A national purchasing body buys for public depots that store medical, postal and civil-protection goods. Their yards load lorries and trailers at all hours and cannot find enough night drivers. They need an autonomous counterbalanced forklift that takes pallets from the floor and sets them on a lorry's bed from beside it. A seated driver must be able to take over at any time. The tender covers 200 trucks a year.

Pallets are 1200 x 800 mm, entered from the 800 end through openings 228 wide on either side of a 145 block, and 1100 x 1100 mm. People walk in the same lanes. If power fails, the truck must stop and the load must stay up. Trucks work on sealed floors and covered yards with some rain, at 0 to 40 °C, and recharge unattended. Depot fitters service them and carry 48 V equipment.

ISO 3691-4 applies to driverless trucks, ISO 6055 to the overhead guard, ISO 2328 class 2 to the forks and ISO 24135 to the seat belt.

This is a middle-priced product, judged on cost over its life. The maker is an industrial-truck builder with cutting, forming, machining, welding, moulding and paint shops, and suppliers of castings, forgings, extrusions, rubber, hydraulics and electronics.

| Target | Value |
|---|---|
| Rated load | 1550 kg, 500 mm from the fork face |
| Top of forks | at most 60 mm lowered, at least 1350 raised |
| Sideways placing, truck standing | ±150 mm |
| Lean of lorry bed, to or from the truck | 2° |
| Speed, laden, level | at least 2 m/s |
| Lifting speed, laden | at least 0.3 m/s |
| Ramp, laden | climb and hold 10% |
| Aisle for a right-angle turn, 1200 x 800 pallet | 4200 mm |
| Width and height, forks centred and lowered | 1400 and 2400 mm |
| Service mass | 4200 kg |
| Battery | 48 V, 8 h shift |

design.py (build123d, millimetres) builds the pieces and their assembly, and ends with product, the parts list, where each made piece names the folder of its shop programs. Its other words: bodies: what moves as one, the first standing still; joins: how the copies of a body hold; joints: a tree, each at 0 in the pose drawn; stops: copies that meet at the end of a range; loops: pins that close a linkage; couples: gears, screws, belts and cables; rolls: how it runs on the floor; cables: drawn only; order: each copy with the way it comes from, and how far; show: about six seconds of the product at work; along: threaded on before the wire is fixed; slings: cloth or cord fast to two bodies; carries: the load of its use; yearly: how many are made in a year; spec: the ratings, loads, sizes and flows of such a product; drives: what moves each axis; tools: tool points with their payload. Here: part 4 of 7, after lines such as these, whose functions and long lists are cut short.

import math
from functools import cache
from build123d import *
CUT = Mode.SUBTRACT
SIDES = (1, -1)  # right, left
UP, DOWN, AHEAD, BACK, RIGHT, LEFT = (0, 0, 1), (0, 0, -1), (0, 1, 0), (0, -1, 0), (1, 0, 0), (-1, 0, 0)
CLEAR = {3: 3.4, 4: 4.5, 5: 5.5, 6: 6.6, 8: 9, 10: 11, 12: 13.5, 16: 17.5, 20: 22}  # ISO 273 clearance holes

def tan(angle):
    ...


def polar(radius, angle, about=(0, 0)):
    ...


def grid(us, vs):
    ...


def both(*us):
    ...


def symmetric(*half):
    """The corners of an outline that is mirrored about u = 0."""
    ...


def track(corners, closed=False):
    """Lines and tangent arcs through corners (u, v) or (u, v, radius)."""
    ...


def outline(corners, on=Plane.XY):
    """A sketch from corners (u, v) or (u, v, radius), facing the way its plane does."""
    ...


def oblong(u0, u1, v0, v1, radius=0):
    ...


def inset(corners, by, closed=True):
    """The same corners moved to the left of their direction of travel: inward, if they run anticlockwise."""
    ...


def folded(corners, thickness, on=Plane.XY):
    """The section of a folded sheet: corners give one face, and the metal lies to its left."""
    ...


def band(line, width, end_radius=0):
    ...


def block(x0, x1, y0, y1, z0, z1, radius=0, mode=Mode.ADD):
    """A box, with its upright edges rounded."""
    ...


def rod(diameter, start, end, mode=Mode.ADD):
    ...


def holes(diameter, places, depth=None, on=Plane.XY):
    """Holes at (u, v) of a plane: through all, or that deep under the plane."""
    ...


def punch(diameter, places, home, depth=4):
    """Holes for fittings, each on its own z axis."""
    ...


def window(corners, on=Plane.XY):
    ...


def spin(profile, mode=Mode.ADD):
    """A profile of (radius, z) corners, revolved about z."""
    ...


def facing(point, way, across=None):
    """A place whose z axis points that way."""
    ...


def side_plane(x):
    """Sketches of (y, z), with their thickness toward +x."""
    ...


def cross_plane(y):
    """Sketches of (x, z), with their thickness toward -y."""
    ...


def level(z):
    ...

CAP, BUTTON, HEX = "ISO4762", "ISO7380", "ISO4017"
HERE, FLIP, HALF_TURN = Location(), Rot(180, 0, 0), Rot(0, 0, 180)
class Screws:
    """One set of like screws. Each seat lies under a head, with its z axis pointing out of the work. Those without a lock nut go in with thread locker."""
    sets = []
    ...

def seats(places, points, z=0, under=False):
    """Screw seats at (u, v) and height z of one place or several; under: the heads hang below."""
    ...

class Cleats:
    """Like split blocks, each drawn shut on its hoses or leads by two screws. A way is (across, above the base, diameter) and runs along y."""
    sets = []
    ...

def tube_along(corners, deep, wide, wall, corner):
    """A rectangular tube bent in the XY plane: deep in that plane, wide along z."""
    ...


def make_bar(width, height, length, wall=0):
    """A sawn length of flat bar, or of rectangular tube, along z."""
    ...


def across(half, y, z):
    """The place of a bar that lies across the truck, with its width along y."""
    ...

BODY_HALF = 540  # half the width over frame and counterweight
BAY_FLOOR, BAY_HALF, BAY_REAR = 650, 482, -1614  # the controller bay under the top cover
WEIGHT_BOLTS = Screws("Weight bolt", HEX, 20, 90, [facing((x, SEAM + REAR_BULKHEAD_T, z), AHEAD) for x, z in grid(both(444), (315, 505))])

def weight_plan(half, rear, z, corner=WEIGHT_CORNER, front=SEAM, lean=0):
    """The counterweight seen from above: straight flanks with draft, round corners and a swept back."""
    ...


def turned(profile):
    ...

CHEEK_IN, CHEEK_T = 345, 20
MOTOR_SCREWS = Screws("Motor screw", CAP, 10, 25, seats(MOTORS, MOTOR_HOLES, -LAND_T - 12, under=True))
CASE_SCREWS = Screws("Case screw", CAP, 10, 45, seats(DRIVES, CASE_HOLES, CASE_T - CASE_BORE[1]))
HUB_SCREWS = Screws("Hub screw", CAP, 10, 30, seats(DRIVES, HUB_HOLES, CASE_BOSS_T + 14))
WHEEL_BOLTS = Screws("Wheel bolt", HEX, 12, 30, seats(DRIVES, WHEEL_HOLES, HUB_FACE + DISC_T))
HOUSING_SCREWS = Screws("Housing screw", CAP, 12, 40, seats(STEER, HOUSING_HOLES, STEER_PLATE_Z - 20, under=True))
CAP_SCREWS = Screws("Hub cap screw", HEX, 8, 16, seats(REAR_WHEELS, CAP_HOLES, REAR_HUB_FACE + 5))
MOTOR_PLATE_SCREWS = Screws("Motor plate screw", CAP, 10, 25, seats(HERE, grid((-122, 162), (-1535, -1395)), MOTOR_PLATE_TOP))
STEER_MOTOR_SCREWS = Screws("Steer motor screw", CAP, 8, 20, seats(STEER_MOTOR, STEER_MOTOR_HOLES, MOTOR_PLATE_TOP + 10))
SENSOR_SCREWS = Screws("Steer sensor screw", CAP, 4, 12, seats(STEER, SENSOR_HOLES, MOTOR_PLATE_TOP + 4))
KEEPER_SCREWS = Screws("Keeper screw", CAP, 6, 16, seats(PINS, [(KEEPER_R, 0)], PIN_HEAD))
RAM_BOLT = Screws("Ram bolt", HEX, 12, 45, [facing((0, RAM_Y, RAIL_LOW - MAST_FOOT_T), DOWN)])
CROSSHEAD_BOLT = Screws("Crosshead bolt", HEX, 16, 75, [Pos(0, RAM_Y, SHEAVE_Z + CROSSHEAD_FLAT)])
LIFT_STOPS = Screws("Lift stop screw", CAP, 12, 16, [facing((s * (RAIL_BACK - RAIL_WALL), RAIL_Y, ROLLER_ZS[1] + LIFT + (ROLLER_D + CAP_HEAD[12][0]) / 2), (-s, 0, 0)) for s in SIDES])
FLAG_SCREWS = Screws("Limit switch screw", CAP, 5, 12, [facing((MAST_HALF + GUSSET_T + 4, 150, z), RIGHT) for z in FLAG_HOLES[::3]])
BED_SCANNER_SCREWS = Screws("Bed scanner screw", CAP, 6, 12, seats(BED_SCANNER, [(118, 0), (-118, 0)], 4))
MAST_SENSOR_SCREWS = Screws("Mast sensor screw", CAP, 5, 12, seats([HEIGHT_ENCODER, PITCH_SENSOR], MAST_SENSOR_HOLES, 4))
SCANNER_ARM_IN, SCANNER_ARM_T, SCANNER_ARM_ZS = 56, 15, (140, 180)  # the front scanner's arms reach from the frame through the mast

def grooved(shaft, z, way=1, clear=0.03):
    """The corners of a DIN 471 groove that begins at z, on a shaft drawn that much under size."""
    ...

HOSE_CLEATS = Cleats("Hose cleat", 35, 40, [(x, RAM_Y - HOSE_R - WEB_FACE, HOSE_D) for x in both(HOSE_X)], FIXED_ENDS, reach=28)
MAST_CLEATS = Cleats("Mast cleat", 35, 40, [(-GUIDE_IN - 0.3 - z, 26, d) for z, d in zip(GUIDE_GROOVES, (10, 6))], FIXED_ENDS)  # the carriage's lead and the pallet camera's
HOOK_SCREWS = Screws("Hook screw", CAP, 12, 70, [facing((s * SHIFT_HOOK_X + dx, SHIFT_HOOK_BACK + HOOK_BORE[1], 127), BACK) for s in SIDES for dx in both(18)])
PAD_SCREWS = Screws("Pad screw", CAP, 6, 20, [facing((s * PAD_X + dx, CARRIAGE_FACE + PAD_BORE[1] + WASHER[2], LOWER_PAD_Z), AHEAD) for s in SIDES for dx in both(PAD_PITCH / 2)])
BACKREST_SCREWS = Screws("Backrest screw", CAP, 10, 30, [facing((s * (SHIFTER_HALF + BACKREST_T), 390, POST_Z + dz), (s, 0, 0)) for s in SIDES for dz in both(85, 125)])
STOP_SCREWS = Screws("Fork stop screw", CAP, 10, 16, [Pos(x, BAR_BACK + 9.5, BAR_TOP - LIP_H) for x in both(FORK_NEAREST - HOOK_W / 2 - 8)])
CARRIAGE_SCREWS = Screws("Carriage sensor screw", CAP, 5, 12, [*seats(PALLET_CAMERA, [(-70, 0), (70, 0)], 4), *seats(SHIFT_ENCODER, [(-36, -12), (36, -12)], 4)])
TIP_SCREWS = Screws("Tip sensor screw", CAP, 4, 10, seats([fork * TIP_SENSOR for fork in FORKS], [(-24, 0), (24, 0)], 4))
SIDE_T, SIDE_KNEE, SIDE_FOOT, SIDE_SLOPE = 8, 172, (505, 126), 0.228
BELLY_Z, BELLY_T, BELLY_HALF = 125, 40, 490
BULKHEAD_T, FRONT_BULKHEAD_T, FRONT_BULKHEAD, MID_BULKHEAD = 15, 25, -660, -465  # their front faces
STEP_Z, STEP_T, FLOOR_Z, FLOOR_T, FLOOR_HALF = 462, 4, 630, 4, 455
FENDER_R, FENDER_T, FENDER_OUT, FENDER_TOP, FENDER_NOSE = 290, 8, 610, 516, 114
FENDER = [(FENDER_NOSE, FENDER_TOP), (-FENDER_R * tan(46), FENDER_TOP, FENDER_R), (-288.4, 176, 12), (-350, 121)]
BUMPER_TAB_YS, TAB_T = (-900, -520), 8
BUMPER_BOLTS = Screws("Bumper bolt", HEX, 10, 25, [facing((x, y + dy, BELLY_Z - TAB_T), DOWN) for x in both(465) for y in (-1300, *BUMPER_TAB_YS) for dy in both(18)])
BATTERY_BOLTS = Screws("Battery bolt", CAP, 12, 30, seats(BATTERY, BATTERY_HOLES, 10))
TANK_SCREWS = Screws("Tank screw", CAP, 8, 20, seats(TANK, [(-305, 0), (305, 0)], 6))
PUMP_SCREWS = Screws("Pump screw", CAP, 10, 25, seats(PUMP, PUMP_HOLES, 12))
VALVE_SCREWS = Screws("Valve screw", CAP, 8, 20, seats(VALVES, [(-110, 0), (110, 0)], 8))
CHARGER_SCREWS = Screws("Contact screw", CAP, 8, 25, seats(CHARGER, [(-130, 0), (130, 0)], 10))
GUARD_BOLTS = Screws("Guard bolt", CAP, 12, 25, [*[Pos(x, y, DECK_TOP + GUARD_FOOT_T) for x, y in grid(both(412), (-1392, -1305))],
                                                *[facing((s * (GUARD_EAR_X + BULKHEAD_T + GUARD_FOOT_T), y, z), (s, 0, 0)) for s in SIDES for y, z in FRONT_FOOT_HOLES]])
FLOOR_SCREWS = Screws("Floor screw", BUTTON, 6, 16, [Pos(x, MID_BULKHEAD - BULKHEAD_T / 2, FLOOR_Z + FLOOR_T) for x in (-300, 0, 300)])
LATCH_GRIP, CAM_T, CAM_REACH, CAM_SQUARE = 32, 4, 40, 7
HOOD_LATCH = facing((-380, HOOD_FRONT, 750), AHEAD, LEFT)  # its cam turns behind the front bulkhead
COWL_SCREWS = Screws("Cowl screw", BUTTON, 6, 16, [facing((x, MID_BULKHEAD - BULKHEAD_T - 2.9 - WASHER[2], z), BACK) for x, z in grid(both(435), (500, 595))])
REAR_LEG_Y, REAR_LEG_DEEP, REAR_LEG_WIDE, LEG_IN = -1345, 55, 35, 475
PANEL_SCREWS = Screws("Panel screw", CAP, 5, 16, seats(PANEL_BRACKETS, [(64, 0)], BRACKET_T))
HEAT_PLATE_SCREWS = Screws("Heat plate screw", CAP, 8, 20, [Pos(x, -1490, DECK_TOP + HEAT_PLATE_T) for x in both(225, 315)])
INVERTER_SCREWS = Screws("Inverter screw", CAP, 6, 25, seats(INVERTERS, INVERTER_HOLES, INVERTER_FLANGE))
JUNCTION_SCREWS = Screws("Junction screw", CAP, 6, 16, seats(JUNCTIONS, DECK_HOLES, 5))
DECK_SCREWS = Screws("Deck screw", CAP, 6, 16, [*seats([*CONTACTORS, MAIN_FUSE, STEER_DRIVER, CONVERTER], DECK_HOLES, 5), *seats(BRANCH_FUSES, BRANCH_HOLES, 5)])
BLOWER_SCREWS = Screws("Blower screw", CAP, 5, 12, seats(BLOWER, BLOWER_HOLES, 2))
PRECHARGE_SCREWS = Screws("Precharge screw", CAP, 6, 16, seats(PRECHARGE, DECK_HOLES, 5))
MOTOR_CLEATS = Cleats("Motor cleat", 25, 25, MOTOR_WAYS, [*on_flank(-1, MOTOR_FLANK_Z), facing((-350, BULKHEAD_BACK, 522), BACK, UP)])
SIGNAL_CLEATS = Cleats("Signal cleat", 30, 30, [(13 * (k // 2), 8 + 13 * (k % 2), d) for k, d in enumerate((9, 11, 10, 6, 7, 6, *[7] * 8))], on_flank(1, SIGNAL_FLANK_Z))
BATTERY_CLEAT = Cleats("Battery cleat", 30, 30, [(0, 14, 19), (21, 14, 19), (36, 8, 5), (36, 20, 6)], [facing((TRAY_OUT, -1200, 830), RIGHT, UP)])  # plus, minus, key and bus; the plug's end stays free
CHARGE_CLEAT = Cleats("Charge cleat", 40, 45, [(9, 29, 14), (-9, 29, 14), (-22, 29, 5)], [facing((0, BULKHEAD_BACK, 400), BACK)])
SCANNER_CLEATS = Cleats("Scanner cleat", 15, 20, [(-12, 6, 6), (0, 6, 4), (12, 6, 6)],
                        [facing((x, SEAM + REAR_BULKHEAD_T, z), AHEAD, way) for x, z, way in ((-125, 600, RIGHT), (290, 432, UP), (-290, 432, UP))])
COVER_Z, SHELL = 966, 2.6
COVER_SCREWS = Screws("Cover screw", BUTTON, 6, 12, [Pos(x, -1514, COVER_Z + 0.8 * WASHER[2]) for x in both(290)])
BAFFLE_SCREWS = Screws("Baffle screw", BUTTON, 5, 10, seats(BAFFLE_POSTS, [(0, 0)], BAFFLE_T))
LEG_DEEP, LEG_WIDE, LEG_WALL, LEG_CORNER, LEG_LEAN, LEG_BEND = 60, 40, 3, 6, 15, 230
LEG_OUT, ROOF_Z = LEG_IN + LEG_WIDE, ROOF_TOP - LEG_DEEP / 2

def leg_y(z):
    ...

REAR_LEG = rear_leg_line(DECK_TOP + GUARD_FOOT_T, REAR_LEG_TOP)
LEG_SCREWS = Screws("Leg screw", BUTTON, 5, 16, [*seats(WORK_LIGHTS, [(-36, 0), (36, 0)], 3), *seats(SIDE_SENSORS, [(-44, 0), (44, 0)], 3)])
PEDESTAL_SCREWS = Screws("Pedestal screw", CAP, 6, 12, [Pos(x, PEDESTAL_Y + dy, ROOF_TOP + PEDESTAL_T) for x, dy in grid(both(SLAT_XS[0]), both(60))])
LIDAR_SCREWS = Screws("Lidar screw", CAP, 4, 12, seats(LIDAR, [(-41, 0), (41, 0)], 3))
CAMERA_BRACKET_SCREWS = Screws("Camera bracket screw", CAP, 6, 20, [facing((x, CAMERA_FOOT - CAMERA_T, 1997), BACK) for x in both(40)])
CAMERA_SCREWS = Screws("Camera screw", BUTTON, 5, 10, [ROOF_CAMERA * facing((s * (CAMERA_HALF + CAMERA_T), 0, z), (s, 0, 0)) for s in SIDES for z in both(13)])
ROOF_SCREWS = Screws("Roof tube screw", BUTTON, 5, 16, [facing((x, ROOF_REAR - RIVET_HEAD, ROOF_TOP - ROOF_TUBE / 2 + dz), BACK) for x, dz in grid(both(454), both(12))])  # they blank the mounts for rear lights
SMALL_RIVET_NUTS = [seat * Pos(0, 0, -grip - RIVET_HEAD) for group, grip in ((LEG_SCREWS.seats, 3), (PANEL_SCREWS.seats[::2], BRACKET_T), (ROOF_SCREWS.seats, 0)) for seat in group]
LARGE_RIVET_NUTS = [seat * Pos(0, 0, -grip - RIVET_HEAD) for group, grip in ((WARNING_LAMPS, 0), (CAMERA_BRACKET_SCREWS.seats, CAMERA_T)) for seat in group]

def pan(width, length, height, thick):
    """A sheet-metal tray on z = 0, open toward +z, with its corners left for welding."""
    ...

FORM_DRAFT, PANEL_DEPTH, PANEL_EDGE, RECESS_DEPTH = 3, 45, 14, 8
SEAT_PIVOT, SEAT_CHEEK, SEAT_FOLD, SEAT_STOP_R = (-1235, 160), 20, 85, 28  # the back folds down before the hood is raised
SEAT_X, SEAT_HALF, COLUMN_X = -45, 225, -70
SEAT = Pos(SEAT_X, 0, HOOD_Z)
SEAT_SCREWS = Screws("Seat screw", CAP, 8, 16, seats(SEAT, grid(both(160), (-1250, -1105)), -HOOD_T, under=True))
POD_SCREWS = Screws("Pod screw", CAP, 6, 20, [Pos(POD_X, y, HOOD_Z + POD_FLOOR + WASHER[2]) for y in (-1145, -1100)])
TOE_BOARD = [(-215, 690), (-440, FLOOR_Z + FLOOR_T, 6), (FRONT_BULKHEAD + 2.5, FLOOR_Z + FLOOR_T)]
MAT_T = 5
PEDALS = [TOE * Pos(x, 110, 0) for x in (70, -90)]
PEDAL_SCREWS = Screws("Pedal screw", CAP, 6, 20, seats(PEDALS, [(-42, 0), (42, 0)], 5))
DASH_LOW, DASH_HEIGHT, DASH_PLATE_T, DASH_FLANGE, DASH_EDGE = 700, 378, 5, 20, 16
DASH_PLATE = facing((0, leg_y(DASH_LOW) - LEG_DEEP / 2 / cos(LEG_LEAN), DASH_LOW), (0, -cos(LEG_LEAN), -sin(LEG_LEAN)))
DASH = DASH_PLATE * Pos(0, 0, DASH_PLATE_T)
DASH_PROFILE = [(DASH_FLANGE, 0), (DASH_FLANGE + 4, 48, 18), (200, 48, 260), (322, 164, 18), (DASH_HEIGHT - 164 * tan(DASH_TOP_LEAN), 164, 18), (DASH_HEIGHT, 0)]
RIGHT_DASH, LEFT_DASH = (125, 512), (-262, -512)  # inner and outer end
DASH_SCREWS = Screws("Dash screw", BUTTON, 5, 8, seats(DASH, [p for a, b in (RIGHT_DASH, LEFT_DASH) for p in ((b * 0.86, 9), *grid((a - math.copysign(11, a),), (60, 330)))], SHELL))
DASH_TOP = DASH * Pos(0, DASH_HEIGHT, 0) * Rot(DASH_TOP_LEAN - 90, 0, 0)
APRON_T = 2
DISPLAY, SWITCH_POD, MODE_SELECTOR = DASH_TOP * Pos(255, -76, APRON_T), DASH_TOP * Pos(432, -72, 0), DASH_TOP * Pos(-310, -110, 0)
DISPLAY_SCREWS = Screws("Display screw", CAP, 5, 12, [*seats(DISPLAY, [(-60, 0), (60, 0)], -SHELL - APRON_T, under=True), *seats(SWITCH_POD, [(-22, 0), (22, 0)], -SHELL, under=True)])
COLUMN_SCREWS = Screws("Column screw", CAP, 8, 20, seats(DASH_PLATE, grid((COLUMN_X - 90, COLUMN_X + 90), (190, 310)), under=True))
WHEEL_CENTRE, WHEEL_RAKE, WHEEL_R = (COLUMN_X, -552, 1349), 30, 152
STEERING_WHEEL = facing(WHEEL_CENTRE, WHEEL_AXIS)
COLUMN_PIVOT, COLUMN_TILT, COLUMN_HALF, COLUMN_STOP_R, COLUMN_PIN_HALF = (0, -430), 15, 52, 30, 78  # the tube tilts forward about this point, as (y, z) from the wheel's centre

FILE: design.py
def cover_form(wall=0, skirt=0):
    sections = []
    for z in (COVER_Z - 30 - skirt, COVER_Z - wall):
        by = wall + (z - COVER_Z + 30) * tan(FORM_DRAFT)
        plan = weight_plan(BAY_HALF - 3 - by, BAY_REAR + 3 + by, z, 87 - by, -1377 - by)
        sections.append(plan.fillet_2d(20 - by, plan.vertices().sort_by(Axis.Y)[-2:]))
    with BuildPart() as form:
        loft(sections, ruled=True)
        fillet(form.faces().sort_by(Axis.Z)[-1].edges(), 10 - wall)
    return form.part


def make_top_cover():
    with BuildPart() as cover:
        add(cover_form())
        add(cover_form(SHELL, 1), mode=CUT)
        COVER_SCREWS.cleared()
    return cover.part


def make_floor():
    with BuildPart() as floor:
        extrude(folded(TOE_BOARD, FLOOR_T, Plane.YZ), FLOOR_HALF, both=True)
        for side in SIDES:
            window(oblong(side * (CHEEK_IN + 6), side * 600, -700, MID_BULKHEAD - BULKHEAD_T - 6, 20))
        FLOOR_SCREWS.cleared()
        PEDAL_SCREWS.cleared()
        punch(12, PEDALS, HERE, 6)
    return floor.part


def make_floor_rib():  # props the toe board against the middle bulkhead
    tip, knee, _ = inset(TOE_BOARD, FLOOR_T, closed=False)
    with BuildPart() as rib:
        extrude(outline([tip, knee, (MID_BULKHEAD, FLOOR_Z), (MID_BULKHEAD, FLOOR_Z - 32), (knee[0], FLOOR_Z - 32, 30), (tip[0], tip[1] - 8)]), SIDE_T)
    return rib.part


def make_floor_mat():
    with BuildPart() as mat:
        block(-FLOOR_HALF, FLOOR_HALF, 3, 200, 0, MAT_T, 25)
        window(oblong(-150, 130, 35, 185, 10))
    return mat.part


def make_pedal():
    with BuildPart() as pedal:
        block(-52, 52, -60, 30, 0, 5, 6)
        extrude(outline([(-60, 5), (10, 5), (10, 38), (58, 68, 3), (52, 78, 3), (-60, 14)], Plane.YZ), 30, both=True)
        holes(CLEAR[6], [(-42, 0), (42, 0)])
    return pedal.part


COWL_IN, COWL_WALL, MOULD_DRAFT = FLOOR_HALF + 2, 3, 0.7
COWL_SIDE = [(-520, 400), (0, 400), (0, 716), (-100, 716), (-215, 672, 150), (-520, 650)]


def along_x(corners, outer, mode, inner=400):
    """A prism across the truck that grows by the mould's draft from x = outer toward the middle."""
    loft([outline(inset(corners, (x - outer) * tan(MOULD_DRAFT)), side_plane(x)) for x in (inner, outer)], ruled=True, mode=mode)


def cowl_form(wall=0):
    with BuildPart() as form:
        rows = ((440, BODY_HALF, 531, -506, -35), (730, 531, 521, -486, -110))
        loft([outline(inset([(400, rear - 2), (out, rear, 55), (out, crease), (nose, front - 2, 10), (400, front)], wall), level(z)) for (z, out, nose, rear, front), crease in zip(rows, (-165, -235))], ruled=True)
        along_x(inset(COWL_SIDE, wall), BODY_HALF + 2, Mode.INTERSECT)
        fillet(form.edges().filter_by(lambda e: e.bounding_box().min.Z > FLOOR_Z and e.center().X > COWL_IN and e.bounding_box().size.Y > 5), 9 - wall)
    return form.part


@cache
def cowl_moulding():
    face = MID_BULKHEAD - BULKHEAD_T
    with BuildPart(mode=Mode.PRIVATE) as rib:  # for its screws
        loft([outline(oblong(face - thick, face + lean, STEP_Z + 20 - 2 * lean, FLOOR_Z - 18 + 2 * lean), side_plane(x)) for x, thick, lean in ((420, 2.5, -0.38), (BODY_HALF, 3.8, 0.9))], ruled=True)
        add(cowl_form(COWL_WALL / 2), mode=Mode.INTERSECT)
    with BuildPart() as cowl:
        add(cowl_form())
        add(cowl_form(COWL_WALL), mode=CUT)
        block(0, COWL_IN, -600, 100, 300, 800, mode=CUT)
        along_x(oblong(-600, 100, 300, STEP_Z + 0.5), BODY_HALF + 2, CUT)
        along_x([(FENDER_NOSE, 176), *inset(FENDER[:3], -0.8, closed=False)], BODY_HALF + 2, CUT)
        along_x(band([(leg_y(z), z) for z in (640, 760)], LEG_DEEP + 3), LEG_OUT + 1, CUT)
        add(rib.part)
    return cowl.part


def make_right_cowl():
    with BuildPart() as cowl:
        add(cowl_moulding())
        COWL_SCREWS.cleared()
    return cowl.part


def make_left_cowl():
    with BuildPart() as cowl:
        add(mirror(make_right_cowl(), Plane.YZ, mode=Mode.PRIVATE))
    return cowl.part


def make_dash_plate():
    with BuildPart() as plate:
        block(-LEG_OUT, LEG_OUT, 0, DASH_HEIGHT, 0, DASH_PLATE_T, 4)
        holes(30, [(300, 120), (COLUMN_X, 250), (MODE_SELECTOR.position.X, 290)])  # cable ways
        DASH_SCREWS.tapped(DASH_PLATE)
        COLUMN_SCREWS.cleared(DASH_PLATE)
    return plate.part


def dash_form(ends, wall=0):
    """A half of the dash from outside, or with a wall from inside."""
    x0, x1 = min(ends) + wall, max(ends) - wall
    with BuildPart() as form:
        corners = inset(DASH_PROFILE[::-1], wall, closed=False)
        extrude(outline([(corners[0][0], 0), *corners[1:-1], (corners[-1][0], 0)], side_plane(x0)), x1 - x0)
        extrude(outline([(x0, 0), (x1, 0), (x1 - 200 * tan(FORM_DRAFT), 200), (x0 + 200 * tan(FORM_DRAFT), 200)], Plane.XZ), 500, both=True, mode=Mode.INTERSECT)
        fillet([e for f in form.faces().filter_by(lambda f: abs(f.normal_at().X) > 0.9) for e in f.edges() if e.center().Z > 1], DASH_EDGE - wall)
    return form.part


def dash_shell(ends):
    inner = ends[0] - math.copysign(DASH_FLANGE, ends[0])
    with BuildPart(mode=Mode.PRIVATE) as flanged:
        add(dash_form(ends))
        block(min(inner, ends[1]) - 10, max(inner, ends[1]) + 10, 0, DASH_HEIGHT + 10, 0, SHELL)
        fillet(flanged.faces().filter_by(Plane.XY).filter_by(lambda f: abs(f.center().Z - SHELL) < 0.01)[0].inner_wires()[0].edges(), 1.3)
        block(min(inner, ends[1]), max(inner, ends[1]), 0, DASH_HEIGHT, 0, 200, mode=Mode.INTERSECT)
    add(flanged.part)
    add(dash_form(ends, SHELL), mode=CUT)
    DASH_SCREWS.cleared(DASH)


def make_right_dash():
    with BuildPart() as dash:
        dash_shell(RIGHT_DASH)
        DISPLAY_SCREWS.cleared(DASH)
        punch(12, [DISPLAY, SWITCH_POD], DASH, 6)
    return dash.part


def make_left_dash():
    with BuildPart() as dash:
        dash_shell(LEFT_DASH)
        punch(PANEL_HOLE, [MODE_SELECTOR], DASH, 6)
    return dash.part


def make_display():
    with BuildPart() as display:
        block(-98, 98, -62, 62, 0, 14, 14)
        extrude(outline([(-54, 14), (60, 14), (60, 50, 20), (40, 86, 14), (-54, 30, 6)], Plane.YZ), 92, both=True)
        extrude(outline(symmetric((94, 0), (88, 60, 40), (40, 90, 40)), Plane.XZ), 70, both=True, mode=Mode.INTERSECT)
        face = Plane((0, -54, 30), x_dir=RIGHT, z_dir=(0, -56, 94))
        extrude(outline(oblong(-55, 55, 38, 78, 6), face), 1.5, both=True, mode=CUT)  # window
        holes(9, grid(range(-50, 51, 20), (22,)), 1.5, face)  # keys
        DISPLAY_SCREWS.tapped(DISPLAY)
    return display.part


def make_dash_apron():
    """It lies under the display and hangs over the dash's edge."""
    with BuildPart() as apron:
        extrude(folded([(-176, -84), (-167, 0, 2), (-14, 0)], APRON_T, side_plane(145)), 220)
        DISPLAY_SCREWS.cleared(DASH_TOP)
        punch(12, [DISPLAY], DASH_TOP)
    return apron.part


def make_switch_pod():
    with BuildPart() as pod:
        block(-48, 48, -64, 64, 0, 12, 10)
        loft([outline(oblong(-w, w, y0, 56, 8), level(z)) for w, y0, z in ((42, -56, 12), (36, -10, 42))], ruled=True)
        block(-28, 28, -30, 44, 22, 50, 6, CUT)
        DISPLAY_SCREWS.tapped(SWITCH_POD)
    return pod.part


def make_steering_column():
    """The shroud, which lies on the dash plate; drawn from the wheel's centre."""
    plate, (y, z), room = Plane(STEERING_WHEEL.inverse() * DASH * Pos(COLUMN_X, 0, 0)), COLUMN_PIVOT, COLUMN_HALF + 1
    front, stop = polar(room, -COLUMN_TILT, COLUMN_PIVOT), lambda angle: polar(COLUMN_STOP_R, -90 - angle, COLUMN_PIVOT)
    with BuildPart() as column:
        extrude(outline([(150, 0), (352, 0), (345, 150, 60), (250, 165, 50), (150, 60, 30)], Plane(plate.origin, x_dir=plate.y_dir, z_dir=plate.x_dir)), 140, both=True)
        rod(2 * room, (-room, y, z), (room, y, z), CUT)
        extrude(outline([(y - room, z), COLUMN_PIVOT, front, polar(150, 90 - COLUMN_TILT, front), (y - room, z + 150)], Plane.YZ), room, both=True, mode=CUT)
        rod(20.1, (-COLUMN_PIN_HALF - 0.2, y, z), (COLUMN_PIN_HALF + 0.2, y, z), CUT)
        with BuildSketch(Plane.YZ):  # the tube's stop pin runs in this slot
            SlotArc(Edge.make_three_point_arc(stop(0), stop(COLUMN_TILT / 2), stop(COLUMN_TILT)), 10.04)
        extrude(amount=COLUMN_PIN_HALF + 0.2, both=True, mode=CUT)
        rod(18, (-139, y, z), (-158, y, z))  # the lever that locks the tilt
        extrude(outline(band([COLUMN_PIVOT, (y - 95, z - 20)], 20, 9), side_plane(-160)), 8)
        COLUMN_SCREWS.tapped(STEERING_WHEEL)
    return column.part


def make_column_tube():
    y, z = COLUMN_PIVOT
    with BuildPart() as tube:
        loft([outline(oblong(-w, w, -d, d, 18), level(at_z)) for w, d, at_z in ((COLUMN_HALF, 50, z), (42, 40, -82))], ruled=True)
        rod(96, (1 - COLUMN_HALF, y, z), (COLUMN_HALF - 1, y, z))
        for d, drop in ((20, 0), (10, COLUMN_STOP_R)):
            rod(d, (-COLUMN_PIN_HALF, y, z - drop), (COLUMN_PIN_HALF, y, z - drop))
        rod(20.1, (0, 0, -82), (0, 0, -130), CUT)
        rod(30, (0, 0, -110), (0, 0, -130), CUT)
    return tube.part


def make_steering_wheel():
    with BuildPart() as wheel:
        spin([(0, -129.8), (14.8, -129.8), (14.8, -110.2), (10, -110.2), (10, -81), (36, -81), (46, -38, 10), (0, -30)])
        spin(oblong(WHEEL_R - 14, WHEEL_R + 14, -14, 14, 12))
        for angle in (-15, 195, 270):
            add(Rot(0, 0, angle) * extrude(outline([(30, -60), (WHEEL_R - 2, -9), (WHEEL_R - 2, 1), (30, -44)], Plane.XZ), 13, both=True, mode=Mode.PRIVATE))
    return wheel.part


def cushion(corners, half):
    with BuildPart(mode=Mode.PRIVATE) as pad:
        extrude(outline(corners, Plane.YZ), half, both=True)
        fillet([e for f in pad.faces().filter_by(Axis.X) for e in f.edges()], 18)
    add(pad.part)


def make_seat():
    stop = lambda angle: polar(SEAT_STOP_R, 90 - angle, SEAT_PIVOT)
    with BuildPart() as seat:
        for x in both(160):
            block(x - 18, x + 18, -1275, -1088, 0, 24)
        block(-205, 205, -1290, -850, 22, 62, 50)  # suspension
        cushion([(-790, 60, 22), (-790, 135, 30), (-1130, 108, 40), (-1285, 108, 22), (-1285, 60, 22)], SEAT_HALF)
        for x in (SEAT_HALF - SEAT_CHEEK, -SEAT_HALF):  # the back's hinge
            extrude(outline([(-1280, 70), (-1125, 70), (-1125, 160, 20), (-1200, 205, 20), (-1280, 205, 30)], side_plane(x)), SEAT_CHEEK)
        holes(20.1, [SEAT_PIVOT], on=Plane.YZ)
        with BuildSketch(Plane.YZ):  # its stop pin runs in this slot
            SlotArc(Edge.make_three_point_arc(stop(0), stop(SEAT_FOLD / 2), stop(SEAT_FOLD)), 10.04)
        extrude(amount=SEAT_HALF, both=True, mode=CUT)
        SEAT_SCREWS.tapped(SEAT)
    return seat.part


def make_seat_back():
    y, z = SEAT_PIVOT
    with BuildPart() as back:
        cushion([(y + 42, z - 30, 28), (y + 20, 490, 35), (y - 65, 480, 35), (y - 42, z - 30, 28)], SEAT_HALF - SEAT_CHEEK - 0.5)
        rod(20, (-SEAT_HALF, y, z), (SEAT_HALF, y, z))
        rod(10, (-SEAT_HALF, y, z + SEAT_STOP_R), (SEAT_HALF, y, z + SEAT_STOP_R))
    return back.part


def make_belt_reel():
    """On the seat's left cheek, with the webbing wound in and its tongue standing out."""
    with BuildPart() as reel:
        extrude(outline(oblong(-1200, -1128, 76, 152, 16), side_plane(-SEAT_HALF)), -62)
        extrude(outline(band([(-1150, 140), (-1120, 182)], 3), side_plane(-SEAT_HALF - 7)), -48)
        extrude(outline(band([(-1126, 174), (-1100, 210)], 9, 3), side_plane(-SEAT_HALF - 3)), -56)
        extrude(outline(band([(-1103, 206), (-1085, 231)], 3), side_plane(-SEAT_HALF - 19)), -24)
    return reel.part


def make_belt_buckle():
    """On a stalk from the seat's right cheek, with its switch."""
    with BuildPart() as buckle:
        extrude(outline(band([(-1175, 84), (-1105, 112), (-1082, 150)], 24, 10), side_plane(SEAT_HALF)), 5)
        extrude(outline(band([(-1090, 137), (-1055, 195)], 46, 10), side_plane(SEAT_HALF + 1)), 26)
    return buckle.part


def make_armrest():
    """Armrest with mini levers, on its height linkage."""
    with BuildPart() as arm:
        extrude(outline([(-1225, 1246, 10), (-900, 1226), (-860, 1204, 10), (-660, 1200, 12), (-640, 1274, 14), (-850, 1300), (-872, 1334, 10), (-1225, 1344, 14)], side_plane(255)), 125)
        extrude(outline(oblong(255, 380, -1230, -635, 26), level(1100)), 300, mode=Mode.INTERSECT)
        with BuildPart(mode=Mode.PRIVATE) as seam:
            extrude(outline([(-1240, 1288), (-620, 1236), (-620, 1239), (-1240, 1291)], side_plane(250)), 140)
            block(258, 377, -1222, -648, 1200, 1340, 23, CUT)
        add(seam.part, mode=CUT)
        for x in (285, 320, 352):
            rod(22, (x, -690, 1270), (x, -690, 1312))
        extrude(outline([(-1110, 1250), (-1110, 1165, 18), (-1040, 1150), (-985, 1090, 20), (-935, 1105, 15), (-935, 1240)], side_plane(290)), 62)
        for x, a, b in ((300, (-1150, 1062), (-985, 1128)), (262, (-1180, 1110), (-1060, 1200))):
            extrude(outline(band([a, b], 46, 22), side_plane(x)), 44)
        rod(34, (SEAT_X + SEAT_HALF, -1150, 1085), (310, -1150, 1085))
        for y, z in ((-1075, 1196), (-965, 1124)):
            rod(24, (340, y, z), (360, y, z))
        block(370, 388, -990, -890, 1236, 1256, 5)  # the catch that lets it slide
        holes(7, [(-1018, 1175), (-983, 1193)], 3, side_plane(352))
        holes(9, [(-857, 1229), (-700, 1222)], 3, side_plane(380))
    return arm.part


# ---------------------------------------------------------------- Control cabinet
CABINET_W, CABINET_H, CABINET_DEEP, DOOR_DEEP, CABINET_T = 836, 400, 188, 20, 2
CABINET_Y, CABINET_Z = -1457, 1266
CABINET_HALF, CABINET_TOP, DOOR_Y = CABINET_W / 2, CABINET_Z + CABINET_H / 2, CABINET_Y - CABINET_DEEP - DOOR_DEEP
CABINET, DOOR = facing((0, CABINET_Y, CABINET_Z), BACK), facing((0, DOOR_Y, CABINET_Z), AHEAD)
KNUCKLE_D, KNUCKLE_H, KNUCKLE_X, KNUCKLE_ZS, CABINET_RAIL_T = 35, 55, 457, (1125, 1292), 6
HINGE_LEAF_T, DOOR_STOP_T = 10, 4
KNUCKLE_Y = CABINET_Y + CABINET_RAIL_T + KNUCKLE_D / 2
CABINET_RAIL_ZS = [z + 1.5 * KNUCKLE_H for z in KNUCKLE_ZS]
# The cabinet swings back on its right knuckles, until its rails' ends meet the leaf. On the left a ball lock pin holds it against a buffer
HINGE_PIN_D, HINGE_PIN_PLAY, RAIL_OVERHANG, LEAF_NOTCH, CABINET_PIN_LIFT = 16, 0.06, 20, 5, 70
HINGE_GRIP, HINGE_TOP = 2 * KNUCKLE_H + 0.3, KNUCKLE_ZS[1] + 2 * KNUCKLE_H
HINGE_PINS = [facing((KNUCKLE_X, KNUCKLE_Y, z), way) for z, way in ((KNUCKLE_ZS[0], DOWN), (HINGE_TOP, UP))]
CABINET_PIN = Pos(-KNUCKLE_X, KNUCKLE_Y, HINGE_TOP)
CABINET_SWING = math.degrees(math.atan2(KNUCKLE_D / 2, RAIL_OVERHANG) + math.acos(HINGE_LEAF_T / 2 / math.hypot(KNUCKLE_D / 2, RAIL_OVERHANG)))
BACKPLATE_GAP, BACKPLATE_T = 8, 4
BACKPLATE = CABINET * Pos(0, 0, CABINET_T + BACKPLATE_GAP)
BACKPLATE_HOLES = grid(both(322), [z - CABINET_Z for z in CABINET_RAIL_ZS])
BACKPLATE_SCREWS = Screws("Backplate screw", CAP, 6, 20, seats(BACKPLATE, BACKPLATE_HOLES, BACKPLATE_T))
# Bought units on the backplate: place, width, height, depth
COMPUTER, SAFETY_UNIT, NET_SWITCH, RADIO, TERMINALS, STOP_RELAY = CABINET_UNITS = [(BACKPLATE * Pos(x, y, BACKPLATE_T), *size) for x, y, *size in (
    (-200, 85, 210, 140, 70), (20, 95, 165, 110, 95), (165, 95, 60, 110, 85), (265, 95, 60, 100, 40), (-190, -100, 220, 50, 45), (-10, -85, 45, 100, 100))]
UNIT_SCREWS = Screws("Unit screw", CAP, 4, 8, [s for place, width, *_ in CABINET_UNITS for s in seats(place, [(x, 0) for x in both(width / 2 + 7)], 2)])
BOARD_L, BOARD_W, BOARD_T, BOARD_CORNER, STANDOFF = 160, 100, 1.6, 3, 10
BOARD_HOLES = grid(both(BOARD_L / 2 - 5), both(BOARD_W / 2 - 5))
BOARD_PLUGS = {"supply": (-68, 8), "bus": (-68, 30), "inputs": (-40, -40), "panel": (-10, -40), "valves": (30, -40), "stop": (66, -22), "lamps": (30, 40)}
BOARD = BACKPLATE * Pos(130, -85, BACKPLATE_T + STANDOFF)
BOARD_SCREWS = Screws("Board screw", CAP, 3, 16, seats(BOARD, BOARD_HOLES, BOARD_T))
SCREEN = facing((0, DOOR_Y, 1303), BACK)
SCREEN_SCREWS = Screws("Screen screw", CAP, 4, 10, seats(SCREEN, grid(both(88), both(66)), -CABINET_T, under=True))
CONTROL_PITCH, CONTROL_Z = 64, 1167
CONTROLS = [facing(((k - 2.5) * CONTROL_PITCH, DOOR_Y, CONTROL_Z), BACK) for k in (0, 1, 3, 4, 5)]  # start, stop, key, network port, service port
RUN_LAMPS = [facing((s * CABINET_HALF, -1605, 1422), (s, 0, 0)) for s in SIDES]
SOUNDER = facing((CABINET_HALF, -1594, 1279), RIGHT)
LATCH_X = 346
LATCHES = [facing((LATCH_X, DOOR_Y, CABINET_Z + dz), BACK) for dz in both(107)]

PANEL_DEVICES = [*CONTROLS, *LATCHES, *RUN_LAMPS, SOUNDER]
PANEL_HOLE, PANEL_NUT_T = 22.5, 6  # IEC 60947-5-1, for 22 mm devices
AERIALS, FLAT_AERIAL = [Pos(x, -1593, CABINET_TOP) for x in both(357)], Pos(60, -1545, CABINET_TOP)
TOWER = facing((CABINET_HALF, -1548, 1348), RIGHT)
TOWER_HOLES = grid(both(19), both(28))
TOWER_SCREWS = Screws("Tower screw", BUTTON, 4, 16, seats(TOWER, TOWER_HOLES, 6))
VENTS = [facing((s * (CABINET_HALF - CABINET_T), -1564, 1150), (-s, 0, 0)) for s in SIDES]
VENT_SCREWS = Screws("Fan screw", BUTTON, 4, 10, seats(VENTS, [(-43, -47), (43, 47)], -CABINET_T, under=True))
PENDANT = facing((-CABINET_HALF, -1520, 1310), LEFT)
PENDANT_SCREWS = Screws("Pendant screw", CAP, 4, 10, seats(PENDANT, [(0, -40), (0, 40)], -CABINET_T, under=True))
LATCH_BODIES = [LATCHES[0], LATCHES[1] * HALF_TURN, HOOD_LATCH]  # the lower one stands on its head
LATCH_SCREWS = Screws("Latch screw", BUTTON, 5, 10, seats([*LATCHES, HOOD_LATCH], [(0, 0)], -LATCH_GRIP - CAM_T, under=True))
GASKET_T, DOOR_GAP, HINGE_STANDOFF = 4.5, 3, 7  # the foam is squeezed by a third
DOOR_HINGES = [Pos(-CABINET_HALF - HINGE_STANDOFF, DOOR_Y + DOOR_DEEP - DOOR_GAP / 2, CABINET_Z + dz) for dz in (-158, 0, 158)]
DOOR_SWING, CORD_D, EYE_RISE = 110, 5, 14
CORD_Z = CABINET_Z - CABINET_H / 2 + CABINET_T + EYE_RISE
CORD_EYES = [facing((-320, -1590, CORD_Z), RIGHT), facing((-250, DOOR_Y + CABINET_T + EYE_RISE, CORD_Z), RIGHT, DOWN)]  # on the cabinet's floor and on the door
# All leads come in through the cabinet's floor beside its hinge, where its swing asks the least slack. In columns of four, with their diameters; the last five go to the roof
ENTRY = {"supply": 10, "rear safety": 11, "front safety": 11, "inputs": 10, "bus": 7, "bus supply": 7, "valves": 9, "front bus": 7, "steer angle": 6, "lamps": 7, "right speed": 7, "left speed": 7,
         "bed scanner": 6, "pallet camera": 6, "key": 5, "roof lamp": 5, "lidar supply": 5, "camera supply": 5, "lidar": 6, "camera": 6}
ENTRY_PITCH, ENTRY_ROWS, RISER_LEADS, GLAND_HOLE = 12.5, 4, 15, 75
ENTRY_SLOTS = {name: divmod(k, ENTRY_ROWS) for k, name in enumerate(ENTRY)}
GLAND = facing((335, -1508, CABINET_Z - CABINET_H / 2), DOWN)
GLAND_WAYS = {name: ((2 - column) * ENTRY_PITCH, (row - 1.5) * ENTRY_PITCH) for name, (column, row) in ENTRY_SLOTS.items()}
RISER_X, RISER_Z, RISER_PLATE_T = 361, 885, 6  # their fixed end, on a plate behind the right rear leg
RISER_PLATE = cross_plane(REAR_LEG_Y - REAR_LEG_DEEP / 2).location
RISER_CLEAT = Cleats("Riser cleat", 55, 55, [(column * ENTRY_PITCH, 8 + row * ENTRY_PITCH, ENTRY[name]) for name, (column, row) in list(ENTRY_SLOTS.items())[:RISER_LEADS]],
                     [facing((RISER_X, RISER_PLATE.position.Y, RISER_Z), AHEAD)])


def make_cabinet():
    with BuildPart() as cabinet:
        pan(CABINET_W, CABINET_H, CABINET_DEEP, CABINET_T)
        for vent in VENTS:
            extrude(outline(oblong(-35, 35, -40, 40, 6), Plane(CABINET.inverse() * vent)), 4, both=True, mode=CUT)
        punch(PANEL_HOLE, [*RUN_LAMPS, SOUNDER], CABINET)
        punch(CLEAR[8], [*AERIALS, FLAT_AERIAL], CABINET)
        punch(12.5, [TOWER, PENDANT], CABINET)
        punch(GLAND_HOLE, [GLAND], CABINET)
        for screws in (BACKPLATE_SCREWS, VENT_SCREWS, PENDANT_SCREWS, TOWER_SCREWS):
            screws.cleared(CABINET)
    return cabinet.part


def make_door():
    with BuildPart() as door:
        pan(CABINET_W, CABINET_H, DOOR_DEEP - DOOR_GAP, CABINET_T)
        extrude(outline(oblong(-80, 80, -58, 58, 3), Plane(DOOR.inverse() * SCREEN)), 4, both=True, mode=CUT)
        punch(PANEL_HOLE, [*CONTROLS, *LATCHES], DOOR)
        SCREEN_SCREWS.cleared(DOOR)
    return door.part


def make_door_gasket():
    """Foam edge trim on the cabinet's rim."""
    frame = lambda by: oblong(by - CABINET_HALF, CABINET_HALF - by, by - CABINET_H / 2, CABINET_H / 2 - by)
    with BuildPart() as gasket:
        extrude(outline(frame(0)), GASKET_T)
        extrude(outline(frame(CABINET_T)), -6)
        window(frame(6))
    return gasket.part


def make_door_stop():
    with BuildPart() as tab:
        wall = CABINET_HALF - CABINET_T - LATCH_X
        extrude(outline([(CAM_REACH - 14, -12, 4), (wall, -18), (wall, 18), (CAM_REACH - 14, 12, 4)]), DOOR_STOP_T)
    return tab.part


def make_cord_eye():
    with BuildPart() as tab:
        extrude(outline([(-36, -EYE_RISE), (8, -EYE_RISE), (8, 8, 7), (-6, 8, 7), (-36, 3 - EYE_RISE)]), DOOR_STOP_T)
        holes(CORD_D + 0.2, [(0, 0)])
    return tab.part


def make_door_cord():
    """Knotted behind its two eyes; it comes taut when the door is open."""
    (ax, ay, z), (bx, by, _) = (eye.position for eye in CORD_EYES)
    hinge, radius = Vector(*tuple(DOOR_HINGES[0].position)[:2]), (ay - by) / 2
    length = (Vector(ax, ay) - hinge - (Vector(bx, by) - hinge).rotate(Axis.Z, -DOOR_SWING)).length
    bight = (length - math.pi * radius + ax + bx) / 2 + radius
    path = level(z) * Wire(track([(ax - 1, ay), (bight, ay, radius), (bight, by, radius), (bx - 1, by)]))
    with BuildPart() as cord:
        with BuildSketch(Plane(path @ 0, z_dir=path % 0)):
            Circle(CORD_D / 2)
        sweep(path=path)
        for eye in CORD_EYES:
            rod(2 * CORD_D, eye.position, eye.position + Vector(LEFT) * 8)
    return cord.part


CABINET_RAILS = [across(KNUCKLE_X + RAIL_OVERHANG, CABINET_Y + CABINET_RAIL_T / 2, z) for z in CABINET_RAIL_ZS]


def make_cabinet_rail():
    with BuildPart() as rail:
        add(make_bar(CABINET_RAIL_T, 50, 2 * (KNUCKLE_X + RAIL_OVERHANG)))
        BACKPLATE_SCREWS.tapped(CABINET_RAILS[0])
    return rail.part


KNUCKLE = [(HINGE_PIN_D / 2 + 1, 0), (KNUCKLE_D / 2 - 1, 0), (KNUCKLE_D / 2, 1), (KNUCKLE_D / 2, KNUCKLE_H - 1), (KNUCKLE_D / 2 - 1, KNUCKLE_H), (HINGE_PIN_D / 2 + 1, KNUCKLE_H),
           (HINGE_PIN_D / 2, KNUCKLE_H - 1), (HINGE_PIN_D / 2, 1)]
HINGE_PIN_R, HINGE_SEAT, HINGE_SEAT_R = (HINGE_PIN_D - HINGE_PIN_PLAY) / 2, 10, HINGE_PIN_D / 2 + 0.02  # the seat under its head is driven into the knuckle
HINGE_PIN = [(0, -HINGE_GRIP - 5), (HINGE_PIN_R - 1, -HINGE_GRIP - 5), (HINGE_PIN_R, -HINGE_GRIP - 4), *grooved(HINGE_PIN_D, -HINGE_GRIP, -1, HINGE_PIN_PLAY)[::-1],
             (HINGE_PIN_R, -HINGE_SEAT), (HINGE_SEAT_R, 1 - HINGE_SEAT), (HINGE_SEAT_R, 0), (12, 0), (12, 4), (11, 5), (0, 5)]


def make_knuckle():
    return turned(KNUCKLE)


def make_hinge_pin():
    return turned(HINGE_PIN)


def make_cabinet_pin():  # its balls stand out under the lower knuckle, and are left undrawn
    end = -HINGE_GRIP - 12
    return turned([(0, end), (HINGE_PIN_R - 2, end), (HINGE_PIN_R, end + 4), (HINGE_PIN_R, 0), (13, 0), (13, 5), (9, 8), (9, 22), (17, 26), (17, 34, 3), (5, 34), (5, 39), (0, 39)])


def make_cabinet_buffer():  # squeezed by the knuckle
    edge = KNUCKLE_Y + KNUCKLE_D / 2
    with BuildPart() as buffer:
        block(-HINGE_LEAF_T / 2, HINGE_LEAF_T / 2, edge - 0.6, edge + LEAF_NOTCH, -KNUCKLE_H + 8, -8)
    return buffer.part


def make_hinge_leaf():
    edge, (low, high) = KNUCKLE_Y + KNUCKLE_D / 2, KNUCKLE_ZS
    with BuildPart() as leaf:
        extrude(outline([(edge, low), (REAR_LEG_Y, low), (REAR_LEG_Y, high + 2 * KNUCKLE_H), (edge + LEAF_NOTCH, high + 2 * KNUCKLE_H, 4), (edge + LEAF_NOTCH, high + KNUCKLE_H - 2), (edge, high + KNUCKLE_H - 2),
                         (edge, high - 2), (edge + LEAF_NOTCH, high - 2), (edge + LEAF_NOTCH, low + KNUCKLE_H - 2), (edge, low + KNUCKLE_H - 2)]), HINGE_LEAF_T)
        window(band(REAR_LEG, REAR_LEG_DEEP))
    return leaf.part


def make_backplate():
    with BuildPart() as plate:
        extrude(outline(symmetric((338, -180, 6), (338, -115, 6), (355, -100, 6), (355, 180, 6))), BACKPLATE_T)
        holes(CLEAR[6], BACKPLATE_HOLES)
        UNIT_SCREWS.tapped(BACKPLATE)
        BOARD_SCREWS.tapped(BACKPLATE)
    return plate.part


def make_io_board():
    with BuildPart() as board:
        block(-BOARD_L / 2, BOARD_L / 2, -BOARD_W / 2, BOARD_W / 2, 0, BOARD_T, BOARD_CORNER)
        holes(3.2, BOARD_HOLES)
    return board.part


def make_cabinet_unit(unit, sockets):
    """A bought unit in its case, with two mounting ears and a row of sockets along its lower edge."""
    _, width, height, depth = unit
    with BuildPart() as case:
        block(-width / 2 - 14, width / 2 + 14, -12, 12, 0, 2, 3)
        block(-width / 2, width / 2, -height / 2, height / 2, 0, depth, 4)
        with Locations(*[((k + 0.5) * width / sockets - width / 2, 14 - height / 2, depth) for k in range(sockets)]):
            Box(0.6 * width / sockets, 12, 10, mode=CUT)
        holes(CLEAR[4], [(x, 0) for x in both(width / 2 + 7)])
    return case.part


def make_touchscreen():
    with BuildPart() as screen:
        block(-97, 97, -75, 75, 0, 16, 5)
        block(-79, 79, -57, 57, -30, 0, 3)
        block(-79, 79, -44, 44, 14, 16, mode=CUT)
        holes(4, grid(both(88), both(66)), 12, Plane.XY.rotated((180, 0, 0)))
    return screen.part


def make_screen_glass():
    with BuildPart() as glass:
        block(-79, 79, -44, 44, 14, 15.5)
    return glass.part


def panel_device(head):
    """A 22 mm device: its head's profile over a barrel with M22 x 1.5."""
    spin([(0, -42), (9.5, -42), (9.5, -14), (11, -14), (11, 0), *head])


def make_push_button():
    with BuildPart() as button:
        panel_device([(15, 0), (15, 9, 1.5), (11.5, 9), (11.5, 14, 1.5), (0, 14)])
    return button.part


def make_stop_button():
    with BuildPart() as button:
        panel_device([(14, 0), (14, 8), (9, 8), (9, 13), (15, 13), (15, 22, 5), (0, 23)])
    return button.part


def make_selector():
    with BuildPart() as switch:
        panel_device([(15, 0), (15, 10, 1.5), (0, 10)])
        block(-3.5, 3.5, -13, 13, 10, 24, 2)
    return switch.part


def make_service_port():
    with BuildPart() as port:
        panel_device([(15, 0), (15, 3), (13, 3), (13, 14, 1.5), (5, 14), (5, 8), (0, 8)])
    return port.part


def make_run_lamp():
    with BuildPart() as lamp:
        panel_device([(27, 0), (27, 26, 12), (0, 28)])
    return lamp.part


def make_sounder():
    with BuildPart() as sounder:
        panel_device([(13, 0), (13, 2, 1), (0, 2)])
    return sounder.part


def make_panel_nut():
    with BuildPart() as nut:
        spin(oblong(11, 14, 0, PANEL_NUT_T))
        with PolarLocations(14, 2):
            Box(3, 2.5, 3 * PANEL_NUT_T, mode=CUT)
    return nut.part


def make_aerial():
    return turned([(0, -14), (4, -14), (4, 0), (7, 0), (7, 5), (4, 8), (2, 140), (0, 140)])


def make_flat_aerial():
    with BuildPart() as aerial:
        block(-55, 55, -32, 32, 0, 16, 6)
        rod(8, (0, 0, -14), (0, 0, 0))
    return aerial.part


TOWER_OFFSET, TOWER_R, LENS_H, LENS_PITCH, LENS_LOW = 46, 29, 46, 56, 108
TOWER_AXIS = TOWER * Pos(0, 0, TOWER_OFFSET) * Rot(-90, 0, 0)


def make_tower_light():
    """Wall foot, knuckle, pole and the column that carries the three lenses."""
    with BuildPart() as tower:
        block(-27, 27, -36, 36, 0, 6, 6)
        block(-12, 12, -14, 14, 6, TOWER_OFFSET)
        rod(44, (-14, 0, TOWER_OFFSET), (14, 0, TOWER_OFFSET))
        waist = [(r, LENS_LOW + k * LENS_PITCH + dz) for k in range(3) for r, dz in ((TOWER_R, 0), (20, 0), (20, LENS_H), (TOWER_R, LENS_H))]
        top = LENS_LOW + 3 * LENS_PITCH + 4
        add(Pos(0, 0, TOWER_OFFSET) * Rot(-90, 0, 0) * turned([(0, 15), (9, 15), (9, 62), (TOWER_R, 62, 5), *waist, (TOWER_R, top, 4), (0, top)]))
        holes(CLEAR[4], TOWER_HOLES, 6, level(6))
    return tower.part


def make_fan():
    with BuildPart() as fan:
        block(-50, 50, -54, 54, 0, 14, 5)
        block(-40, 40, -40, 40, 14, 38, 5)
        with Locations(*[(x, 0, 0) for x in range(-28, 29, 8)]):
            Box(4, 70, 80, mode=CUT)
        holes(4, [(-43, -47), (43, 47)])
    return fan.part


def make_pendant():
    with BuildPart() as pendant:
        extrude(outline(symmetric((18, -110, 10), (20, 20, 30), (32, 40, 10), (32, 90, 12))), 36)
        for y in (70, 45, 10, -20):
            rod(16, (0, y, 36), (0, y, 40))
        PENDANT_SCREWS.tapped(PENDANT)
    return pendant.part


def make_latch():
    with BuildPart() as latch:
        block(-14, 14, -19, 67, 0, 5, 4)
        spin([(0, 0), (11, 0), (11, -14), (9.5, -14), (9.5, 0.2 - LATCH_GRIP), (0, 0.2 - LATCH_GRIP)])
        holes(12.1, [(0, 0)])
        extrude(outline([(-1.5, -1.5), (8.5, -1.5), (8.5, 8.5, 8), (-1.5, 8.5)], level(-6)), 6, mode=CUT)  # lets the spindle turn a quarter
    return latch.part


def make_latch_handle():
    with BuildPart() as handle:
        block(-8, 8, -9, 58, 5.1, 8, 3)
        rod(12, (0, 0, -LATCH_GRIP), (0, 0, 6))
        block(0, 8, -1.5, 1.5, -5.8, -0.2)
        block(-CAM_SQUARE / 2, CAM_SQUARE / 2, -CAM_SQUARE / 2, CAM_SQUARE / 2, 0.3 - LATCH_GRIP - CAM_T, -LATCH_GRIP)
        LATCH_SCREWS.tapped(LATCH_BODIES[0])
    return handle.part


def make_latch_cam():
    with BuildPart() as cam:
        block(-9, CAM_REACH, -9, 9, -CAM_T, 0, 6)
        extrude(outline([(-9, 0), (0, 0), (-9, -2.2)], side_plane(12)), CAM_REACH, mode=CUT)  # the ramp that draws the door in
        window(oblong(-CAM_SQUARE / 2 - 0.05, CAM_SQUARE / 2 + 0.05, -CAM_SQUARE / 2 - 0.05, CAM_SQUARE / 2 + 0.05))
    return cam.part


def hinge_half(way):
    """Half of a weld-on lift-off hinge, 12 x 60: the door's half is above z = 0, the cabinet's below."""
    spin([(0, 0), (6, 0), (6, 30 * way, 4), (0, 30 * way)])
    block(2, HINGE_STANDOFF, -2.5 * way, -11 * way, *sorted((4 * way, 25 * way)))


def make_hinge_pin_half():
    with BuildPart() as half:
        hinge_half(-1)
        spin([(0, 0), (3.5, 0), (3.5, 21), (2.5, 22), (0, 22)])
    return half.part


def make_hinge_cap_half():
    with BuildPart() as half:
        hinge_half(1)
        rod(7.1, (0, 0, 0), (0, 0, 24), CUT)
    return half.part


def make_grommet(hole, wall):
    r = hole / 2
    return turned([(r - 3, -wall - 2), (r, -wall - 2), (r + 1.3, -wall - 0.6), (r + 1.3, -wall), (r, -wall), (r, 0), (r + 3, 0), (r + 3, 2), (r - 3, 2)])


def make_entry_plate():
    """A grommet whose membrane seals and grips each lead."""
    with BuildPart() as plate:
        add(make_grommet(GLAND_HOLE, CABINET_T))
        rod(GLAND_HOLE - 4, (0, 0, -CABINET_T - 2), (0, 0, 2))
        for name, way in GLAND_WAYS.items():
            holes(ENTRY[name], [way])
    return plate.part


def make_riser_plate():
    with BuildPart() as plate:
        block(RISER_X - 32, LEG_IN - LEG_CORNER, RISER_Z - 25, RISER_Z + 25, 0, RISER_PLATE_T, 5)
        RISER_CLEAT.screws.tapped(RISER_PLATE)
    return plate.part


# ---------------------------------------------------------------- Bumper and scanners
BUMPER_HALF, BUMPER_REAR, BUMPER_NOSE, BUMPER_R, CARRIER, CARRIER_WALL, EDGE_DEEP = 626, -1842, -362, 260, 25, 2, 26
CARRIER_TOP = BELLY_Z - TAB_T
CARRIER_X, CARRIER_Y = BUMPER_HALF - EDGE_DEEP - CARRIER / 2, BUMPER_REAR + EDGE_DEEP + CARRIER / 2
CARRIER_PATH = symmetric((CARRIER_X, BUMPER_NOSE), (CARRIER_X, CARRIER_Y, BUMPER_R))[::-1]
CARRIER_PLACE = Pos(0, 0, CARRIER_TOP - CARRIER / 2)
SCANNERS = [Pos(s * 512, -1702, BELLY_Z) * Rot(0, 0, 180 + s * 45) for s in SIDES]  # each looks along its y axis
SCANNER_HALF, STAND_T, HOOD_SHEET, CORNER_RIB_T = 52, 4, 2, 5
STAND_Y, SCANNER_TOP, SCANNER_PORT_Z = -SCANNER_HALF - STAND_T, 160, 125
SCANNER_HOOD_H, SCANNER_RIM, TONGUE_W, TONGUE_L = 68, 6, 30, 58  # the hood's rim stands above its lid; the stand's tongue reaches toward the counterweight
STAND_SCREWS = Screws("Stand screw", CAP, 6, 12, seats(SCANNERS, [(x, STAND_Y - 22) for x in both(32)], STAND_T))
SCANNER_SCREWS = Screws("Scanner screw", CAP, 5, 12, [place * facing((x, STAND_Y, SCANNER_PORT_Z), BACK) for place in SCANNERS for x in both(30)])
LID_SCREWS = Screws("Lid screw", BUTTON, 4, 8, seats(SCANNERS, [(x, 0) for x in both(36)], SCANNER_TOP + HOOD_SHEET))
# The front scanner's plane lies 100 above the floor. At the travelling height a pallet's underside is 200 up, and the scanner sees under load and carriage across the whole lane.
# Below that height, or with the shifting frame more than CENTRED off its middle, the safety controller holds the truck to its creeping speed, in mm/s.
TRAVEL_LIFT, CREEP, CENTRED = 250, 300, 20
FRONT_SCANNER = Pos(0, 218, 35)
SCANNER_PLATE = FRONT_SCANNER * facing((0, -SCANNER_HALF, SCANNER_PORT_Z), BACK)
SCANNER_PLATE_HOLES = grid(both(SCANNER_ARM_IN + SCANNER_ARM_T / 2), both(10))
FRONT_SCANNER_SCREWS = Screws("Front scanner screw", CAP, 5, 12, seats(SCANNER_PLATE, grid(both(30), (0,)), STAND_T))
SCANNER_PLATE_SCREWS = Screws("Scanner plate screw", CAP, 6, 16, seats(SCANNER_PLATE, SCANNER_PLATE_HOLES, under=True))


def make_bumper_carrier():
    with BuildPart() as carrier:
        tube_along(CARRIER_PATH, CARRIER, CARRIER, CARRIER_WALL, 2 * CARRIER_WALL)
    return carrier.part


def make_contact_edge():
    with BuildPart() as edge:
        path = Wire(track(inset(CARRIER_PATH, -CARRIER / 2, closed=False)))
        start = Plane(path @ 0, x_dir=LEFT, z_dir=AHEAD)
        sweep(outline([(0, -17), (EDGE_DEEP, -17, 14), (EDGE_DEEP, 13, 14), (0, 13)], start), path)
        sweep(outline(oblong(6, EDGE_DEEP - 4, -12, 8, 7), start), path, mode=CUT)
    return edge.part


def make_bumper_tab():
    with BuildPart() as tab:
        block(445, CARRIER_X + 6, -35, 35, 0, TAB_T, 6)
        holes(CLEAR[10], grid((465,), both(18)))
    return tab.part


def make_corner_plate():
    out, rear = CARRIER_X + 6, CARRIER_Y - 6
    with BuildPart() as plate:
        extrude(outline([(445, -1262, 8), (out, -1262, 8), (out, rear, BUMPER_R + 6), (300, rear, 6), (300, -1700, 30), (445, -1520, 60)]), TAB_T)
        BUMPER_BOLTS.cleared(Pos(0, 0, CARRIER_TOP))
        STAND_SCREWS.tapped(Pos(0, 0, CARRIER_TOP))
    return plate.part


def make_corner_rib():
    with BuildPart() as rib:
        block(-1604, -1329, 0, 22, 0, CORNER_RIB_T, 2)
        holes(6.6, [(y, 12) for y in (-1588, -1466, -1345)])
    return rib.part


def make_scanner_stand():
    with BuildPart() as stand:
        extrude(folded([(STAND_Y - 34, 0), (-SCANNER_HALF, 0, 9), (-SCANNER_HALF, SCANNER_TOP + SCANNER_RIM, 9), (STAND_Y - TONGUE_L, SCANNER_TOP + SCANNER_RIM)], STAND_T, Plane.YZ), SCANNER_HALF + 2, both=True)
        for side in SIDES:
            window(oblong(side * TONGUE_W / 2, side * 60, SCANNER_TOP + SCANNER_RIM - 12, 200), Plane.XZ)
        holes(20, [(0, SCANNER_PORT_Z)], on=Plane.XZ)
        STAND_SCREWS.cleared(SCANNERS[0])
        SCANNER_SCREWS.cleared(SCANNERS[0])
    return stand.part


def scanner_wrap(height):
    half = SCANNER_HALF + 2 + HOOD_SHEET
    extrude(folded([(half, STAND_Y), (half, half, 4), (-half, half, 4), (-half, STAND_Y)], HOOD_SHEET), height)
